**Hand-over after the visit to the drone racing club shop**

They want a bare frame for an FPV racing and freestyle quadcopter, sold as a kit. Their customers fit the motors, electronics, camera and battery. Yearly volume: 3,000.

**Size and flight**
- Motors stand 225 mm apart on the diagonal and turn 127 mm propellers. The discs keep 8 mm from each other and 5 mm from the body.
- Each motor pulls up to 11 N. The whole aircraft weighs 0.6 kg, of which 0.28 kg is battery and action camera, strapped on top. The battery must not slide or rest on hard points.
- Bare frame with its screws: under 150 g.
- It goes into a case bay of 240 x 190 x 55 mm without propellers.

**What has to fit**
- Motors: 28 mm across, 30 g, M3 screws on 16 and 19 mm circles, with a shaft clip up to 7 mm across under the base.
- Flight controller: M3 on a 30.5 mm square.
- FPV camera: 28 wide, 26 high, 12 deep, centred on side stubs that need 4.5 mm holes. The lens is 14 mm across. A long back cover adds to that depth, and its M2 lock screw sits 18 mm from the pivot. It must tilt from level to 45 degrees upward.
- Other cameras come on a pedestal with two M2 screws, 20.5 mm apart.
- Video antenna: a bulkhead socket at the tail, 1/4-36 thread, 8 mm hexagon, tightened with a spanner.

**Use**
It flies outdoors and crashes often. A pilot must be able to repair crash damage at the field with two small hand tools, replacing as little of the frame as possible. Boards and battery leads lie close to the frame, and a chafed wire must not short through it.

The designer's answer:

## What full thrust does

Four motors give 44 N on 0.6 kg, or 73.3 m/s². The 0.28 kg payload then presses on the top with 0.28 × 73.3 = 20.5 N, taken as 21 N. Each arm carries 11 N at 112.5 mm from the centre. These are the steady loads. A crash is worse and has no figure, so arms count as replaceable.

## Fitting four propellers round a body

The camera sets the body's width: 28 mm plus play, two side plates and standoffs give a lower plate 36.6 wide. With the arms at 45°, the discs would reach to 16 mm from the centreline and cut into its 18.3 mm half width. Clearing the body by 5 mm needs at least 50.5° from the body's axis. Keeping 8 mm between front and rear discs allows 53.1° at most. I take 52.5°: the motors stand 178.5 across and 137 along.

| Choice | Options | Decision |
|---|---|---|
| Arms | one-piece cross; four separate arms | Separate. One break would scrap a whole cross. |
| Arm angle | 45°; 52.5° | 52.5°, as above. |
| Sheet | carbon, glass-epoxy or phenolic laminate; aluminium | Carbon for the arms, which phenolic would leave too weak for crashes. Phenolic for the plates, as carbon and aluminium conduct. Glass-epoxy throughout brings the frame to about 163 g. |
| Arm thickness | 3, 4 or 5 mm | 4. At 3 an arm breaks near 109 N on its tip, against 193; at 5 the frame reaches about 158 g. |
| Cage height | 35 or 40 mm standoffs | 40. At 35 a back cover as high as the camera strikes the lower plate at 45° of tilt. |

## Holding four loose arms as one cross

The arms lie between a 2 mm lower plate and a 1.5 mm brace, with three M3 screws each. Their roots end in square points that meet round the centre, 0.2 mm apart. The middle screws form the 30.5 mm square, so they also carry the flight controller.

**Arm.** The weakest section is at the outer screw, 30 mm from the centre.
- Moment: 11 × 82.5 = 908 N·mm.
- Net section: 18.4 − 3.2 = 15.2 mm wide, so Z = 15.2 × 4² / 6 = 40.5 mm³.
- Stress: 22 MPa.
- Deflection, with E about 50 GPa along the fibres and I about 90 mm⁴: 11 × 82.5³ / (3 × 50,000 × 90) = 0.5 mm. Phenolic, at 9 GPa, would bend 2.5 mm.

**Clamp plates.** Two arms on one side lift 22 N at 89.3 mm, or 1,960 N·mm. The mid-planes of brace and lower plate are 5.75 mm apart and take this as 340 N of push and pull. That is 5 MPa in the brace (45 × 1.5 mm) and 7 MPa in the lower plate (26 × 2 mm beside its windows). The lower plate alone would have to bend, at about 113 MPa over the same width.

## Room for the camera to look up

Two upright plates stand 28.2 mm apart. Without its back cover, the camera's corners swing at √(13² + 6²) = 14.3 mm, so the pivot sits 14.5 mm from one plate of the cage and 25.5 from the other.

The camera plate is even about its tabs and goes in either way. With the slot forward, the pivot is 14.5 mm from the deck, and the lens meets the floor of the deck's nose notch at 28°. The lock screw, behind the pivot, cannot reach the slot there, so it cannot hold the tilt. For the full tilt the plates go in turned about their upright axis. The pivot moves forward, still 14.5 mm from the deck, and the slot lies behind it and holds a screw within 7° of straight behind the pivot from level to 45°. At 45° the notch's floor may lie at most 14.5 − 7 × √2 = 4.6 mm ahead of the pivot. It lies 3.9 ahead, and the lens clears to 47°.

A back cover as high as the camera reaches at least (18 + 13) / √2 = 21.9 mm toward the lower plate at 45°, where 35 mm standoffs would leave it 20.5. The 25.5 mm here clear one that ends up to 23 mm behind the pivot, as (23 + 13) / √2 = 25.46. A longer one must be lower.

Turned half round instead, the plates suit a lock screw 38 to 52° above the lens axis, and the lens clears to about 65°. But the pivot is then 14.5 mm from the lower plate, and a cover as high as the camera reaches at least 17 mm toward it at 45°. Only a lower cover can pass there, and that is to be tested.

Tabs 4.9 × 1.5 mm locate the plates in both decks. Their shoulders stand 0.05 mm over the standoffs, so the deck screws clamp them without screws of their own.

## Battery above, antenna behind

The 2 mm deck stands on eight standoffs. With 21 N at mid-span between the middle ones, M = 21 × 56.5 / 4 = 297 N·mm on 20 mm of remaining width, or about 22 MPa. Three cross slots take the action camera's strap, as a fourth would leave only 1.75 mm of deck behind the nose notch; the battery strap goes round the deck. A 2 mm rubber pad stands 0.35 mm above the 1.65 mm screw heads, so the battery lies on rubber.

The antenna mount grips the two tail standoffs. Its seat puts the socket's nut 3 mm behind the end of the lower plate, where a spanner turns freely.

## Pieces and how they are made

| Piece | Count | Material | Process and what it asks |
|---|---|---|---|
| Arm | 4 | carbon fibre laminate, 4 mm | Drilled and routed, its length along the fibres and the dust drawn off; one outline, two turned over, so clamp holes are chamfered on both faces |
| Arm tape | 4 | PVC | Bought, insulating tape 25 mm wide, cut to 52 mm and folded over the arm's edges |
| Lower plate, deck | 1 each | phenolic laminate, 2 mm | Drilled and routed; window corners R1.2 for a 2 mm cutter, tab slots R0.6 for a finer one |
| Brace | 1 | phenolic laminate, 1.5 mm | Drilled and routed |
| Camera plate | 2 | phenolic laminate, 1.5 mm | Routed; R0.9 reliefs at the tabs |
| Antenna mount | 1 | TPU | Injection moulded; draft, and one slide for the socket's hole |
| Battery pad | 1 | EPDM rubber, self-adhesive | Die cut in one stroke |
| Standoff | 8 | aluminium 6061-T6 | Bought, M3 × 40, 5 mm across |
| Screws | 28 | steel | Bought, ISO 7380: eight M3×14, four M3×20, sixteen M3×8 |
| Lock nut | 12 | steel | Bought, ISO 10511 M3 |

Routing follows one path per outline and needs no press tool for five plate shapes. The clamp stack is 7.5 mm plus a 4 mm nut. An M3×14 therefore stands 2.5 mm past the nut, and an M3×20 stands 8.5 mm past for the boards' nylon spacers.

## Leads

The frame carries no wiring. Motor leads run along the deck side of the arms, on insulating tape that covers this face and most of both edges and keeps them off the carbon. It starts 38 mm from the centre, at least 2 mm outside the lower plate, and ends 112.5 − 14 − 90 = 8.5 mm before the motor; at both ends the leads need sleeving. Boards sit in the open cage, and the antenna cable passes through a notch in its mount. Braided sleeving for the battery leads and for these two places on the motor leads isn't among the pieces yet and must be added to the kit.

## Building it from the brace up, and changing an arm

1. Push the twelve clamp screws through the brace and lay the arms on them. Stick a tape along each arm and fold it over both edges.
2. Add the lower plate and lock nuts.
3. Screw on the standoffs and push the antenna mount down the tail pair.
4. Stand the camera plates in their slots, turned to suit the camera when one is fitted.
5. Fit the deck, its eight screws and the pad.

A 2 mm key and a 5.5 mm socket do all of it. For a broken arm, its three screws come out and it slides free while the others stay clamped. A spare arm comes with its tape on. The inner nuts lie under the flight controller, so deck and boards come off first.

## Check against the brief

| Target | Verdict |
|---|---|
| 225 mm diagonal | Met |
| Discs 8 mm apart, 5 mm from body | Met: 10 mm, and 7 mm at the antenna mount's sleeves |
| Under 150 g | Met by calculation at nominal thickness: plates 37, arms 56, their tapes 1, standoffs 14, screws and nuts 30, pad and mount 6, about 144 g. Sheet 6% over its nominal thickness would use up the rest, so agree a closer limit with its supplier; weigh the first frame with its tapes on. |
| 240 × 190 × 55 mm | Met: 217 × 170 × 53 |
| 11 N per motor | Met for strength: 22 MPa in the arm, which holds about 500 |
| Frequent crashes | To be tested: a carbon arm holds about 193 N on its tip, where a phenolic one breaks near 58, but it must still break before the plates |
| 0.28 kg payload | Met for strength: 22 MPa in the deck, against about 150 for phenolic |
| Battery held, no hard points | Heads cleared by 0.35 mm before the rubber is pressed; sink and grip to be tested |
| Motors, flight controller, pedestal | Met: slots span the 16 and 19 mm circles, round an 8 mm hole for the 7 mm clip; M3 holes on a 30.5 mm square; M2 holes 20.5 mm apart |
| Camera tilt to 45° | Met with the lock screw within 7° of straight behind the pivot and a back cover that ends up to 23 mm behind it: the lens clears to 47°, a 23 mm cover to 45° by a nominal 0.04 mm, so its real limit must be worked out with the tolerances. Missed with the screw elsewhere, except 38 to 52° above the lens axis with a cover lower than the camera, which is to be tested; ask the shop where its cameras have the screw, as any other place needs a new slot in the camera plate |
| Antenna socket | Fits: 6.5 mm hole for the 6.35 mm thread, 8 mm pocket for the hexagon; grip on the standoffs to be tested |
| Field repair with two tools | Met for a single arm, with deck and boards off, if the motor's own screws take the same 2 mm key. Other pieces need the same two, but a new camera plate also needs a driver for the camera's M2 lock screw, a new lower plate one for a pedestal's M2 screws, and a new antenna mount the socket's spanner; ask the shop whether more tools are allowed |
| No short through the frame | Open: the plates insulate, and so does the tape under the motor leads; two chafed wires that touch the same standoff or screw, or the bare parts or different screws of the carbon arms, whose roots can touch, could still short, so the kit must gain braided sleeving for the battery leads and for the motor leads where the tape ends |
| Outdoor use | Not shown: phenolic takes up water and blackened steel rusts; test soaked plates for strength and insulation, and choose a screw coating |
| 3,000 a year | Processes suit it; 12,000 arms is the largest count of a made part |

**Weak spots**
- Hard racing will break arms. In phenolic, at about 150 MPa, one would break near 150 × 40.5 / 105 = 58 N on its tip, only ten times the aircraft's weight. Carbon, at about 500 MPa, holds to near 500 × 40.5 / 105 = 193 N, or 33 times. That load also puts about 193 × 107 / (5.75 × 52) = 69 MPa into the lower plate, not far below what phenolic holds in tension, so crash tests must show that an arm still breaks before the phenolic plates.
- With a 30 g motor an arm rings at roughly 120 to 140 Hz, where phenolic would give 50 to 60. It may still disturb the flight controller. Test both before release.
- The camera clears by only 0.2 mm as it swings. One 28 high and 16 deep needs the pedestal.
- Where the pivot is 14.5 mm from the deck, the action camera's strap has no room above the flight camera. With the plates turned about their upright axis, it must use the two rear slots, where a back cover as high as the camera leaves it 14.5 − 13 = 1.5 mm; try the strap there with the cover on.

design.py (build123d, millimetres) builds the pieces and their assembly, and ends with product, the parts list, where each made piece names the folder of its shop programs. Its other words: bodies: what moves as one, the first standing still; joins: how the copies of a body hold; joints: a tree, each at 0 in the pose drawn; order: each copy with the way it comes from, and how far; yearly: how many are made in a year; spec: the ratings, loads, sizes and flows of such a product; tools: tool points with their payload.

FILE: design.py
"""Five-inch FPV quadcopter frame, 225 mm, as sold: without motors, electronics or camera.

It lies on its back, on the battery pad. The nose points to -x.
"""
import math

from build123d import *


# Layout
WHEELBASE = 225
REACH = WHEELBASE / 2
ARM_ANGLE = 52.5  # from the body's axis: the motors stand 178.5 apart across and 137 along
ARM_T, PLATE_T, THIN_T = 4, 2, 1.5
STACK = 30.5  # flight controller pattern, M3 on a 30.5 square
INNER_SCREW, STACK_SCREW, OUTER_SCREW = (5.25, 7), (STACK / 2, STACK / 2), (18, 24)
CLAMP = [INNER_SCREW, STACK_SCREW, OUTER_SCREW]  # the three screws of one arm
NOSE_POST, MID_POST, TAIL_POST = (-76, 14), (28.25, STACK / 2), (75, 14)
M3_CLEAR, M2_CLEAR = 3.2, 2.2
LEAD_IN = 0.3  # chamfer where a screw enters a plate
WINDOW_R = 1.2

# Fasteners: ISO 7380 M3 screws and ISO 10511 M3 nuts
THREAD, PITCH = 3, 0.5
HEAD_D, HEAD_H, HEAD_RIM, HEAD_TOP_D, KEY, KEY_DEPTH = 5.7, 1.65, 0.25, 2.6, 2, 1.1
CLAMP_SCREW_L, POST_SCREW_L = 14, 8  # a clamp screw stands 2.5 past its lock nut
STACK_SCREW_L = 20  # 8.5 stands past the nut, for the flight controller's nylon spacers
NUT_AF, NUT_HEX_H, NUT_H, NUT_COLLAR_D = 5.5, 2.4, 4, 5.2

# Arm, along x from the frame's centre
ROOT_W, WAIST_W, PAD_W = 20, 15.8, 24.2
ROOT_GAP, ROOT_R = 0.1, 1  # each root stops this short of the frame's two centre lines
WAIST_FROM, WAIST_TO, WAIST_R, FLARE_R = 64, 86.5, 300, 50
PAD_FROM_OUTER, PAD_FROM_INNER, PAD_TO, PAD_R = 105.5, 102.5, 121, 6
TIP_ANGLE, TIP_R = 29, 7.5
MOTOR_PATTERN = (16, 19)  # M3 screws of a 2204 to 2206 motor
SHAFT_HOLE_D, TIP_HOLE_OFFSET = 8, 11.7
TAPE_SIDE = [(38, 9), (70, 8), (80, 8), (90, 9)]  # just outside the arm's flanks, between the clamp plates and the motor
TAPE_W, TAPE_T, TAPE_FOLD, TAPE_GRAMS = 25, 0.2, 3.5, 0.35

# Lower plate; corners are (x, y, radius)
LOWER_W = 36.6
LOWER_NOSE, LOWER_TAIL = -84, 80.6
NOSE_SWEEP, TAIL_SWEEP, END_R, POINT_R = 3.4, 1.8, 4.8, 12
LOWER_LOBE = [(6.5, 25, 14), (17, 32, 8.5), (35.5, LOWER_W / 2, 18)]
FRONT_X, REAR_X = -52.8, 52  # middles of the two crossed webs
FRONT_TRIANGLE, REAR_TRIANGLE = (5.8, 19.1, 7.6), (5.2, 18, 7.5)  # point, base, half width
SIDE_TRIANGLE = (3.3, 11.2, 13.6)
ROOT_TRIANGLE = (11, 21, 10.8)  # under the brace
CAMERA_WINDOW = [(0, 3.5, 10), (8, 8.8, WINDOW_R), (5.2, 12.8, WINDOW_R)]
BRACKET_HOLE = (-66, 10.25)  # M2 screws of a pedestal camera bracket

# Brace
BRACE_OUTLINE = [(0, 22.6, 17), (13.5, 29.6, 9), (23.7, 29.6, 6.2), (22.4, 0, 200)]

# Deck
DECK_W = 35.6
DECK_NOSE, NOSE_NOTCH, NOSE_NOTCH_W, NOSE_GAP = -80.8, -59.5, 16, 20.4
DECK_TAIL, TAIL_GAP = 79.3, 22
TAIL_NOTCH, TAIL_NOTCH_W = 65, 12.5
PRONG_R, NOTCH_R, EAR_R, EAR_BLEND = 3.6, 2.5, 3.7, 3
STRAP_SLOT, STRAP_X, STRAP_PITCH, STRAP_COUNT = (19, 2.5), -44.5, 6, 3
DECK_TRIANGLE, DECK_SIDE_TRIANGLE = (6, 21.2, 9.2), (4.6, 12.7, 13.4)
DECK_REAR_X, DECK_REAR_TRIANGLE = 50.2, (4.2, 20.2, 9.8)
AERIAL_SLOT, AERIAL_AT, AERIAL_ANGLE, TIE_HOLE_X = (5.5, 2.8), (60, 3.8), 60, 54.5

# Battery pad
BATTERY_PAD_T, BATTERY_PAD_W = 2, 32.5  # stands above the screw heads, so that the battery lies on rubber
BATTERY_PAD_FRONT, BATTERY_PAD_TAPER, BATTERY_PAD_POINT = -30.5, 34, 54
BATTERY_PAD_R, BATTERY_PAD_POINT_R, HEAD_ROOM = 0.6, 4, 3.3
BATTERY_PAD_TRIANGLE = (2.5, 23, 12)

# Camera plate: x as in the frame, y up from the deck
POST_L = 40
CAMERA_W, BAY_PLAY = 28, 0.2  # full-size FPV camera, 28 mounting width
BAY_W = CAMERA_W + BAY_PLAY
TAB_X, TAB_L, TAB_H, TAB_R = (-65, -37.6), 4.9, 1.7, 0.6
TAB_PLAY = 0.1  # across the slots, and no more along them, where the round corners stop the tab
TAB_SLOT, TAB_SLOT_R = (5.7, THIN_T + TAB_PLAY), 0.6
CAMERA_NIP = 0.05  # the shoulders stand this much over the standoffs, so the deck screws clamp the plates
CAMERA_H = POST_L + CAMERA_NIP
RELIEF_R = 0.9  # at the roots of the tabs
CAMERA_FRONT, CAMERA_BACK = -71.4, -31.2  # even about the tabs: the plate fits either way round
PIVOT, PIVOT_D = (-47, 14.5), 4.5  # takes the stub on the camera's side
TILT_R, TILT_FROM, TILT_SPAN = 18, 128, 59  # slot for the M2 lock screw in the camera's long back cover
VENT, VENT_D = (-57, 18), 8
DECK_NOTCH = [(-60, 0, 0.5), (-60.4, 9.4, 4), (-54.6, 11.8, 7), (-50.5, 10, 6), (-44.2, 9.2, 4.5), (-44.2, 0, 0.5)]
BACK_NOTCH = [(CAMERA_BACK, 6, 1), (-42, 15, 5), (-43.6, 21.6, 4), (CAMERA_BACK, 30, 1)]
LOWER_NOTCH = [(-42.6, CAMERA_H, 0.5), (-42.6, 29.8, 4), (-53, 22.2, 3.2), (-54.6, CAMERA_H, 0.5)]
FRONT_NOTCH = [(CAMERA_FRONT, 29.6, 0.8), (-65.6, 26.8, 3.6), (-69.9, 19.2, 18), (-70.2, 10.2, 3), (CAMERA_FRONT, 8.4, 1)]

# Standoff: bought, M3 x 40, female at both ends
POST_D, POST_CHAMFER, POST_GRAMS = 5, 0.15, 1.7
KNURL_TEETH, KNURL_ROWS, KNURL_DEPTH, KNURL_MARGIN = 16, 36, 0.15, 1
TAP_DEPTH = 8

# Antenna mount: x from the tail standoffs, z from its face toward the deck
SLEEVE_D, MOUNT_H, WEB_T = 9.5, 9.5, 4
SLEEVE_BORE, SLEEVE_LEAD_IN, BORE_DRAFT = POST_D - 0.2, 0.5, 0.5  # 4.8 at its tight end and nearly 5 where the standoff enters
DRAFT = 0.75
NOTCH_W, NOTCH_FLOOR, MOUNT_R = 8, 1.4, 2  # the socket goes in, and its cable comes out, through the web's notch
SMA_HOLE, SMA_HEX, SMA_Z = 6.5, 8, 3.5  # SMA bulkhead socket: 1/4-36 thread, hexagon 8 across flats
SEAT_FRONT, POCKET_DEPTH, SEAT_T = 4.5, 1.8, 2.2  # the socket's nut turns behind the end of the lower plate
SEAT_BACK = SEAT_FRONT + POCKET_DEPTH + SEAT_T
SEAT_W, SEAT_CHAMFER, KEEL_H, OPENING_W = 10, 1.5, 3.2, 18

# Heights above the floor
Z_DECK = BATTERY_PAD_T
Z_POST = Z_DECK + PLATE_T
Z_LOWER = Z_POST + POST_L
Z_ARM = Z_LOWER + PLATE_T
Z_BRACE = Z_ARM + ARM_T
Z_TOP = Z_BRACE + THIN_T

STANDING = (Align.CENTER, Align.CENTER, Align.MIN)


def both_sides(*points):
    return [(x, side * y) for x, y in points for side in (-1, 1)]


def four_ways(*points):
    return both_sides(*[(end * x, y) for x, y in points for end in (-1, 1)])


POSTS = both_sides(NOSE_POST) + four_ways(MID_POST) + both_sides(TAIL_POST)
CLAMP_HOLES = four_ways(*CLAMP)
TAB_SLOTS = both_sides(*[(x, (BAY_W + THIN_T) / 2) for x in TAB_X])
MOTORS = four_ways((REACH * math.cos(math.radians(ARM_ANGLE)), REACH * math.sin(math.radians(ARM_ANGLE))))


def outline(corners):
    """A face through corners (x, y, radius), each rounded with its own radius."""
    with BuildSketch(mode=Mode.PRIVATE) as sketch:
        with BuildLine():
            Polyline(*[corner[:2] for corner in corners], close=True)
        make_face()
        for x, y, radius in corners:
            if radius:
                fillet(sketch.vertices().sort_by_distance((x, y, 0))[0], radius)
    return sketch.sketch


def mirrored_in_y(half):
    """The corners of one side, followed by those of the other."""
    return half + [(x, -y, r) for x, y, r in reversed(half) if y]


def mirrored_in_x(half):
    """The corners of one end, after those of the other."""
    return [(-x, y, r) for x, y, r in reversed(half) if x] + half


def triangle_corners(point, base, half_width):
    """A window beside a crossed web: it points at the origin from +x."""
    return mirrored_in_y([(point, 0, WINDOW_R), (base, half_width, WINDOW_R)])


def triangle(*sizes):
    return outline(triangle_corners(*sizes))


def on_arm(x, y):
    """A point of the frame, as seen along the arm."""
    return tuple(Vector(x, y).rotate(Axis.Z, -ARM_ANGLE))[:2]


def make_arm():
    """One outline for all four; two are turned over, so the screw holes have a lead-in on both faces."""
    angle = math.radians(ARM_ANGLE)
    tip = PAD_TO + PAD_W / 2 / math.tan(math.radians(TIP_ANGLE))

    def flank(side, pad_from):
        return [(WAIST_FROM, side * WAIST_W / 2, WAIST_R), (WAIST_TO, side * WAIST_W / 2, FLARE_R),
                (pad_from, side * PAD_W / 2, PAD_R), (PAD_TO, side * PAD_W / 2, PAD_R)]

    root = [(*on_arm(ROOT_GAP, ROOT_W / 2 / math.cos(angle)), ROOT_R), (*on_arm(ROOT_GAP, ROOT_GAP), ROOT_R),
            (*on_arm(ROOT_W / 2 / math.sin(angle), ROOT_GAP), ROOT_R)]
    blank = outline(root + flank(-1, PAD_FROM_INNER) + [(tip, 0, TIP_R)] + flank(1, PAD_FROM_OUTER)[::-1])
    near, far = (size / 2 for size in MOTOR_PATTERN)
    with BuildPart() as arm:
        with BuildSketch():
            add(blank)
            with Locations((REACH, 0), (REACH + TIP_HOLE_OFFSET, 0)):
                Circle(SHAFT_HOLE_D / 2, mode=Mode.SUBTRACT)
            with Locations((REACH, 0)), PolarLocations((near + far) / 2, 4, start_angle=45):
                SlotCenterToCenter(far - near, M3_CLEAR, mode=Mode.SUBTRACT)
        extrude(amount=ARM_T)
        with Locations(*[on_arm(x, y) for x, y in CLAMP]):
            Hole(M3_CLEAR / 2)
        chamfer(arm.edges(Select.LAST).filter_by(GeomType.CIRCLE), LEAD_IN)
    return arm.part


def make_arm_tape():
    """Bought insulating tape, drawn as folded over the arm's edges: it keeps the motor's leads off the carbon."""
    outside, inside = (outline(mirrored_in_y([(x, y + t, 0) for x, y in TAPE_SIDE])) for t in (TAPE_T, 0))
    with BuildPart() as tape:
        with BuildSketch(Plane.XY.offset(-TAPE_T)):
            add(outside)
        extrude(amount=TAPE_T + TAPE_FOLD)
        with BuildSketch():
            add(inside)
        extrude(amount=TAPE_FOLD, mode=Mode.SUBTRACT)
    return tape.part


def make_lower_plate():
    """The spine: it closes the arm clamp and carries the standoffs."""
    edge = LOWER_W / 2
    blank = outline(mirrored_in_y([(LOWER_NOSE, 0, POINT_R), (LOWER_NOSE + NOSE_SWEEP, edge, END_R), *mirrored_in_x(LOWER_LOBE),
                                   (LOWER_TAIL - TAIL_SWEEP, edge, END_R), (LOWER_TAIL, 0, POINT_R)]))
    camera_window = outline(mirrored_in_x(CAMERA_WINDOW))
    front, rear, side, root = (triangle(*sizes) for sizes in (FRONT_TRIANGLE, REAR_TRIANGLE, SIDE_TRIANGLE, ROOT_TRIANGLE))
    with BuildPart() as plate:
        with BuildSketch():
            add(blank)
            with Locations((FRONT_X, 0)), PolarLocations(0, 2):
                add(front, mode=Mode.SUBTRACT)
                add(camera_window, mode=Mode.SUBTRACT)
            with PolarLocations(0, 2):
                add(root, mode=Mode.SUBTRACT)
            with Locations((REAR_X, 0)), PolarLocations(0, 2):
                add(rear, mode=Mode.SUBTRACT)
                add(side, rotation=90, mode=Mode.SUBTRACT)
            with Locations(*TAB_SLOTS):
                RectangleRounded(*TAB_SLOT, TAB_SLOT_R, mode=Mode.SUBTRACT)
        extrude(amount=PLATE_T)
        with Locations(*[(x, y, PLATE_T) for x, y in POSTS + CLAMP_HOLES]):
            CounterSinkHole(M3_CLEAR / 2, M3_CLEAR / 2 + LEAD_IN, counter_sink_angle=90)
        with Locations(*both_sides(BRACKET_HOLE)):
            Hole(M2_CLEAR / 2)
    return plate.part


def make_brace():
    """The outer jaw of the arm clamp."""
    blank = outline(mirrored_in_y(mirrored_in_x(BRACE_OUTLINE)))
    with BuildPart() as brace:
        with BuildSketch():
            add(blank)
        extrude(amount=THIN_T)
        with Locations(*[(x, y, THIN_T) for x, y in CLAMP_HOLES]):
            CounterSinkHole(M3_CLEAR / 2, M3_CLEAR / 2 + LEAD_IN, counter_sink_angle=90)
    return brace.part


def make_deck():
    """Carries the battery pad on its upper face; the forked nose clears the lens of the tilted camera."""
    edge = DECK_W / 2
    blank = outline(mirrored_in_y([(NOSE_NOTCH, NOSE_NOTCH_W / 2, NOTCH_R), (DECK_NOSE, NOSE_GAP / 2, PRONG_R), (DECK_NOSE, edge, PRONG_R),
                                   (DECK_TAIL, edge, PRONG_R), (DECK_TAIL, TAIL_GAP / 2, PRONG_R), (TAIL_NOTCH, TAIL_NOTCH_W / 2, NOTCH_R)]))
    middle, side, rear = (triangle(*sizes) for sizes in (DECK_TRIANGLE, DECK_SIDE_TRIANGLE, DECK_REAR_TRIANGLE))
    with BuildPart() as deck:
        with BuildSketch() as plan:
            add(blank)
            with Locations(*four_ways(MID_POST)):
                Circle(EAR_R)
            fillet(plan.vertices().filter_by(lambda v: abs(abs(v.X) - MID_POST[0]) < EAR_R and abs(abs(v.Y) - edge) < 0.01), EAR_BLEND)
            with Locations((STRAP_X, 0)), GridLocations(STRAP_PITCH, 0, STRAP_COUNT, 1):
                SlotOverall(*STRAP_SLOT, rotation=90, mode=Mode.SUBTRACT)
            with PolarLocations(0, 2):
                add(middle, mode=Mode.SUBTRACT)
            with Locations((0, 0), (DECK_REAR_X, 0)), PolarLocations(0, 2):
                add(side, rotation=90, mode=Mode.SUBTRACT)
            with Locations((DECK_REAR_X, 0)):
                add(rear, rotation=180, mode=Mode.SUBTRACT)
            for x, y in both_sides(AERIAL_AT):
                with Locations((x, y)):
                    SlotOverall(*AERIAL_SLOT, rotation=math.copysign(AERIAL_ANGLE, y), mode=Mode.SUBTRACT)
            with Locations(*TAB_SLOTS):
                RectangleRounded(*TAB_SLOT, TAB_SLOT_R, mode=Mode.SUBTRACT)
        extrude(amount=PLATE_T)
        with Locations(*[(x, y, PLATE_T) for x, y in POSTS]):
            CounterSinkHole(M3_CLEAR / 2, M3_CLEAR / 2 + LEAD_IN, counter_sink_angle=90)
        with Locations((TIE_HOLE_X, 0)):
            Hole(M2_CLEAR / 2)
    return deck.part


def battery_pad_corners():
    """Notched round the four middle deck screws, and pointed toward the tail."""
    x, y, edge = MID_POST[0] - HEAD_ROOM, MID_POST[1] - HEAD_ROOM, BATTERY_PAD_W / 2
    return mirrored_in_y([(BATTERY_PAD_FRONT, y, BATTERY_PAD_R), *mirrored_in_x([(x, edge, BATTERY_PAD_R), (x, y, HEAD_ROOM)]),
                          (BATTERY_PAD_TAPER, y, BATTERY_PAD_POINT_R), (BATTERY_PAD_POINT, 0, BATTERY_PAD_POINT_R)])


def battery_pad_windows():
    """One over each of the deck's windows that the pad surrounds."""
    middle, side, rear = (triangle_corners(*sizes) for sizes in (BATTERY_PAD_TRIANGLE, DECK_SIDE_TRIANGLE, DECK_REAR_TRIANGLE))
    return [*([(way * x, y, r) for x, y, r in middle] for way in (-1, 1)),
            *([(y, way * x, r) for x, y, r in side] for way in (-1, 1)),
            [(DECK_REAR_X - x, y, r) for x, y, r in rear]]


def make_battery_pad():
    """Self-adhesive rubber sheet, which keeps the strapped battery from sliding."""
    blank, windows = outline(battery_pad_corners()), [outline(corners) for corners in battery_pad_windows()]
    with BuildPart() as pad:
        with BuildSketch():
            add(blank)
            add(windows, mode=Mode.SUBTRACT)
        extrude(amount=BATTERY_PAD_T)
    return pad.part


def make_camera_plate():
    """Located by four tabs, and clamped on its shoulders between deck and lower plate.

    The camera turns in the pivot hole and is locked in the curved slot. For the full tilt the plate goes in
    turned about its upright axis, which brings the pivot forward and the slot behind it.
    """
    blank = outline([(CAMERA_FRONT, 0, TAB_R), *DECK_NOTCH, (CAMERA_BACK, 0, TAB_R), *BACK_NOTCH,
                     (CAMERA_BACK, CAMERA_H, TAB_R), *LOWER_NOTCH, (CAMERA_FRONT, CAMERA_H, TAB_R), *FRONT_NOTCH])
    with BuildPart() as plate:
        with BuildSketch():
            add(blank)
            with Locations(*[(x, y) for x in TAB_X for y in (0, CAMERA_H)]):
                RectangleRounded(TAB_L, 2 * TAB_H, TAB_R)
                with GridLocations(TAB_L + 2 * RELIEF_R, 0, 2, 1):
                    Circle(RELIEF_R, mode=Mode.SUBTRACT)
            with Locations(PIVOT):
                Circle(PIVOT_D / 2, mode=Mode.SUBTRACT)
            with Locations(VENT):
                Circle(VENT_D / 2, mode=Mode.SUBTRACT)
            with BuildLine(mode=Mode.PRIVATE) as swing:
                CenterArc(PIVOT, TILT_R, TILT_FROM, TILT_SPAN)
            SlotArc(swing.edge(), M2_CLEAR, mode=Mode.SUBTRACT)
        extrude(amount=THIN_T)
    return plate.part


def make_standoff():
    """Diamond knurled outside, tapped M3 at both ends."""
    teeth = [Vector(POST_D / 2 - KNURL_DEPTH * (k % 2), 0).rotate(Axis.Z, k * 180 / KNURL_TEETH) for k in range(2 * KNURL_TEETH)]
    row_pitch = (POST_L - 2 * KNURL_MARGIN) / KNURL_ROWS
    with BuildPart() as post:
        Cylinder(POST_D / 2, KNURL_MARGIN, align=STANDING)
        chamfer(post.edges().sort_by(Axis.Z)[0], POST_CHAMFER)
        mirror(about=Plane.XY.offset(POST_L / 2))
        for row in range(KNURL_ROWS + 1):
            with BuildSketch(Plane.XY.offset(KNURL_MARGIN + row * row_pitch)):
                Polygon(*teeth, rotation=row % 2 * 180 / KNURL_TEETH, align=None)
        loft(ruled=True)
        with Locations(Plane.XY.offset(POST_L), -Plane.XY):
            CounterSinkHole(THREAD / 2, THREAD / 2 + POST_CHAMFER, TAP_DEPTH, counter_sink_angle=90)
    return post.part


def make_antenna_mount():
    """Two sleeves that grip the tail standoffs, joined by a notched web and, behind it, by the seat of the video antenna's socket.

    The socket goes through a closed hole; its hexagon lies in a pocket that holds four of the flats.
    """
    span, slope = 2 * TAIL_POST[1], math.tan(math.radians(DRAFT))
    web_back, flat = WEB_T - SLEEVE_D / 2, SMA_HEX / math.sqrt(3)
    notch = outline(mirrored_in_x([(NOTCH_W / 2, NOTCH_FLOOR, MOUNT_R), (NOTCH_W / 2 + MOUNT_H * slope, NOTCH_FLOOR + MOUNT_H, 0)]))
    keel = outline(mirrored_in_x([(0, -KEEL_H, MOUNT_R), (SEAT_W / 2, 0, 0)]))
    pocket = outline(mirrored_in_x([(0, -flat, 0), (SMA_HEX / 2, -flat / 2, 0), (SMA_HEX / 2 + MOUNT_H * slope, MOUNT_H - flat / 2, 0)]))
    corner = Vector(SEAT_BACK, (SEAT_W - span) / 2)  # the seat's corner, seen from a sleeve's axis
    tangent = Vector(0, span / 2) + corner.normalized().rotate(Axis.Z, math.degrees(math.acos(SLEEVE_D / 2 / corner.length))) * SLEEVE_D / 2
    body = outline(mirrored_in_y([(-SLEEVE_D / 2, span / 2, 0), (tangent.X, tangent.Y, 0), (SEAT_BACK, SEAT_W / 2, 0)]))
    with BuildPart() as mount:
        with BuildSketch():
            add(body)
            with GridLocations(0, span, 1, 2):
                Circle(SLEEVE_D / 2)
            with Locations(((web_back + SEAT_FRONT) / 2, 0)):
                RectangleRounded(SEAT_FRONT - web_back, OPENING_W, MOUNT_R, mode=Mode.SUBTRACT)
        extrude(amount=MOUNT_H)
        draft(mount.faces() - mount.faces().filter_by(Plane.XY), Plane.XY, DRAFT)
        chamfer(mount.edges().group_by(Axis.Z)[-1].sort_by(Axis.X)[-1], SEAT_CHAMFER)
        with BuildSketch(Plane.YZ.offset(SEAT_FRONT)):
            add(keel)
        extrude(amount=SEAT_BACK - SEAT_FRONT)
        with BuildSketch(Plane.YZ):
            add(notch)
        extrude(amount=-SLEEVE_D, mode=Mode.SUBTRACT)
        with BuildSketch(Plane((SEAT_FRONT + POCKET_DEPTH, 0, SMA_Z), x_dir=(0, 1, 0), z_dir=(1, 0, -slope))):
            add(pocket)
        extrude(amount=-2 * POCKET_DEPTH, mode=Mode.SUBTRACT)
        with Locations(Location((SEAT_BACK, 0, SMA_Z), (0, 90, 0))):
            Hole(SMA_HOLE / 2, SEAT_T + POCKET_DEPTH)
        with GridLocations(0, span, 1, 2):
            Cone(SLEEVE_BORE / 2, SLEEVE_BORE / 2 + MOUNT_H * math.tan(math.radians(BORE_DRAFT)), MOUNT_H, align=STANDING, mode=Mode.SUBTRACT)
        chamfer(mount.edges(Select.LAST).filter_by(GeomType.CIRCLE), SLEEVE_LEAD_IN)
    return mount.part


def button_screw(length):
    """ISO 7380 M3."""
    tip = 0.7 * PITCH
    with BuildPart() as screw:
        with BuildSketch(Plane.XZ):
            with BuildLine():
                Polyline((HEAD_TOP_D / 2, HEAD_H), (0, HEAD_H), (0, -length), (THREAD / 2 - tip, -length), (THREAD / 2, tip - length),
                         (THREAD / 2, 0), (HEAD_D / 2, 0), (HEAD_D / 2, HEAD_RIM))
                RadiusArc((HEAD_TOP_D / 2, HEAD_H), (HEAD_D / 2, HEAD_RIM), THREAD)
            make_face()
        revolve(axis=Axis.Z)
        with BuildSketch(Plane.XY.offset(HEAD_H)):
            RegularPolygon(KEY / 2, 6, major_radius=False)
        extrude(amount=-KEY_DEPTH, mode=Mode.SUBTRACT)
    return screw.part


def make_clamp_screw():
    return button_screw(CLAMP_SCREW_L)


def make_stack_screw():
    return button_screw(STACK_SCREW_L)


def make_standoff_screw():
    return button_screw(POST_SCREW_L)


def make_lock_nut():
    """ISO 10511 M3."""
    with BuildPart() as nut:
        with BuildSketch():
            RegularPolygon(NUT_AF / 2, 6, major_radius=False)
        extrude(amount=NUT_HEX_H)
        Cylinder(NUT_COLLAR_D / 2, NUT_H, align=STANDING)
        fillet(nut.edges().sort_by(Axis.Z)[-1], PITCH)
        Hole(THREAD / 2)
    return nut.part


if __name__ == "__main__":
    arm, arm_tape, camera_plate, standoff = make_arm(), make_arm_tape(), make_camera_plate(), make_standoff()
    clamp_screw, stack_screw, standoff_screw, lock_nut = make_clamp_screw(), make_stack_screw(), make_standoff_screw(), make_lock_nut()
    OVER = (180, 0, 0)
    assembly = Compound(children=[
        Location((0, 0, Z_LOWER)) * make_lower_plate(),  # Lower plate-1
        Location((0, 0, Z_ARM), (0, 0, 180 + ARM_ANGLE)) * arm,  # Arm-1
        Location((0, 0, Z_BRACE), (180, 0, 180 + ARM_ANGLE)) * arm,  # Arm-2
        Location((0, 0, Z_BRACE), (180, 0, ARM_ANGLE)) * arm,  # Arm-3
        Location((0, 0, Z_ARM), (0, 0, ARM_ANGLE)) * arm,  # Arm-4
        Location((0, 0, Z_ARM), (0, 0, 180 + ARM_ANGLE)) * arm_tape,  # Arm tape-1
        Location((0, 0, Z_ARM), (0, 0, 180 - ARM_ANGLE)) * arm_tape,  # Arm tape-2
        Location((0, 0, Z_ARM), (0, 0, -ARM_ANGLE)) * arm_tape,  # Arm tape-3
        Location((0, 0, Z_ARM), (0, 0, ARM_ANGLE)) * arm_tape,  # Arm tape-4
        Location((0, 0, Z_BRACE)) * make_brace(),  # Brace-1
        Location((0, 0, Z_POST), OVER) * make_deck(),  # Deck-1
        Location((0, 0, Z_DECK), OVER) * make_battery_pad(),  # Battery pad-1
        Location((0, -BAY_W / 2, Z_POST - CAMERA_NIP / 2), (90, 0, 0)) * camera_plate,  # Camera plate-1
        Location((0, BAY_W / 2 + THIN_T, Z_POST - CAMERA_NIP / 2), (90, 0, 0)) * camera_plate,  # Camera plate-2
        *[Location((x, y, Z_POST)) * standoff for x, y in POSTS],  # Standoff
        Location((TAIL_POST[0], 0, Z_LOWER - MOUNT_H)) * make_antenna_mount(),  # Antenna mount-1
        *[Location((x, y, Z_TOP)) * clamp_screw for x, y in four_ways(INNER_SCREW, OUTER_SCREW)],  # Clamp screw
        *[Location((x, y, Z_TOP)) * stack_screw for x, y in four_ways(STACK_SCREW)],  # Stack screw
        *[Location((x, y, Z_LOWER), OVER) * lock_nut for x, y in CLAMP_HOLES],  # Lock nut
        *[Location((x, y, Z_ARM)) * standoff_screw for x, y in POSTS],  # Standoff screw
        *[Location((x, y, Z_DECK), OVER) * standoff_screw for x, y in POSTS],  # Standoff screw
    ])


def copies(name, first, last):
    return [f"{name}-{n}" for n in range(first, last + 1)]


LAMINATE = "phenolic laminate"
CARBON = "#47484d plastic"
RED = "#e8211a plastic"
UP, DOWN = [0, 0, 1], [0, 0, -1]
THRUST = 11  # newtons from each motor, toward the deck
PAYLOAD, TAKE_OFF = 0.28, 0.6

product = {
    "name": "FPV racing quadcopter frame, 225 mm",
    "yearly": 3000,
    "pieces": {
        "Lower plate": {"folder": "lower_plate", "material": LAMINATE, "finish": CARBON},
        "Arm": {"folder": "arm", "material": "carbon fibre laminate", "finish": CARBON},
        "Arm tape": {"bought": f"PVC insulating tape {TAPE_W} mm wide, cut to {TAPE_SIDE[-1][0] - TAPE_SIDE[0][0]} mm",
                     "material": "PVC", "finish": "#1b1b1d plastic", "grams": TAPE_GRAMS},
        "Brace": {"folder": "brace", "material": LAMINATE, "finish": CARBON},
        "Deck": {"folder": "deck", "material": LAMINATE, "finish": CARBON},
        "Camera plate": {"folder": "camera_plate", "material": LAMINATE, "finish": CARBON},
        "Antenna mount": {"folder": "antenna_mount", "material": "TPU", "finish": RED},
        "Battery pad": {"folder": "battery_pad", "material": "rubber EPDM", "finish": RED},
        "Standoff": {"bought": f"knurled round standoff M3 x {POST_L}, female-female, outside {POST_D}, aluminium",
                     "material": "aluminium 6061-T6", "finish": "black anodised", "grams": POST_GRAMS,
                     "threads": [{"male": False, "d": THREAD, "pitch": PITCH, "from": [0, 0, mouth], "to": [0, 0, end]}
                                 for mouth, end in ((0, TAP_DEPTH), (POST_L, POST_L - TAP_DEPTH))]},
        "Clamp screw": {"bought": f"ISO7380 M3x{CLAMP_SCREW_L}", "finish": "blackened steel"},
        "Stack screw": {"bought": f"ISO7380 M3x{STACK_SCREW_L}", "finish": "blackened steel"},
        "Standoff screw": {"bought": f"ISO7380 M3x{POST_SCREW_L}", "finish": "blackened steel"},
        "Lock nut": {"bought": "ISO10511 M3", "finish": "blackened steel"},
    },
    "bodies": {"frame": ["Lower plate-1"]},
    "joins": [
        *[["Antenna mount-1", post, "press"] for post in copies("Standoff", 7, 8)],
        *[[f"Arm tape-{n}", f"Arm-{n}", "glue"] for n in range(1, 5)],  # its adhesive backing
        ["Battery pad-1", "Deck-1", "glue"],  # its adhesive backing
    ],
    # The kit has no drives: the buyer's motors go on the arm pads, the camera between the camera plates.
    "joints": [],
    "tools": [{"on": "Deck-1", "at": [0, 0, Z_DECK], "payload_kg": PAYLOAD}],
    "order": [
        {"put": ["Brace-1"]},
        {"put": copies("Clamp screw", 1, 8) + copies("Stack screw", 1, 4), "from": UP, "travel": 25},
        *[{"put": [arm], "from": DOWN, "travel": 20} for arm in copies("Arm", 1, 4)],
        {"put": copies("Arm tape", 1, 4), "from": DOWN, "travel": 25},
        {"put": ["Lower plate-1"], "from": DOWN, "travel": 32},
        {"put": copies("Lock nut", 1, 12), "from": DOWN, "travel": 45},
        {"put": copies("Standoff", 1, 8), "from": DOWN, "travel": 45},
        {"put": copies("Standoff screw", 1, 8), "from": UP, "travel": 18},
        {"put": ["Antenna mount-1"], "from": DOWN, "travel": 90},
        {"put": copies("Camera plate", 1, 2), "from": DOWN, "travel": 60},
        {"put": ["Deck-1"], "from": DOWN, "travel": 80},
        {"put": copies("Standoff screw", 9, 16), "from": DOWN, "travel": 95},
        {"put": ["Battery pad-1"], "from": DOWN, "travel": 100},
    ],
    "spec": {
        "grams": 144,
        "mates": [["Lower plate-1", f"holes {STACK}"]],
        "loads": [
            *[{"on": arm, "newtons": THRUST, "way": DOWN, "at": [x, y, Z_ARM]} for arm, (x, y) in zip(copies("Arm", 1, 4), MOTORS)],
            {"on": "Deck-1", "newtons": round(4 * THRUST * PAYLOAD / TAKE_OFF), "way": UP, "at": [0, 0, Z_DECK]},  # the payload at full thrust
        ],
    },
}
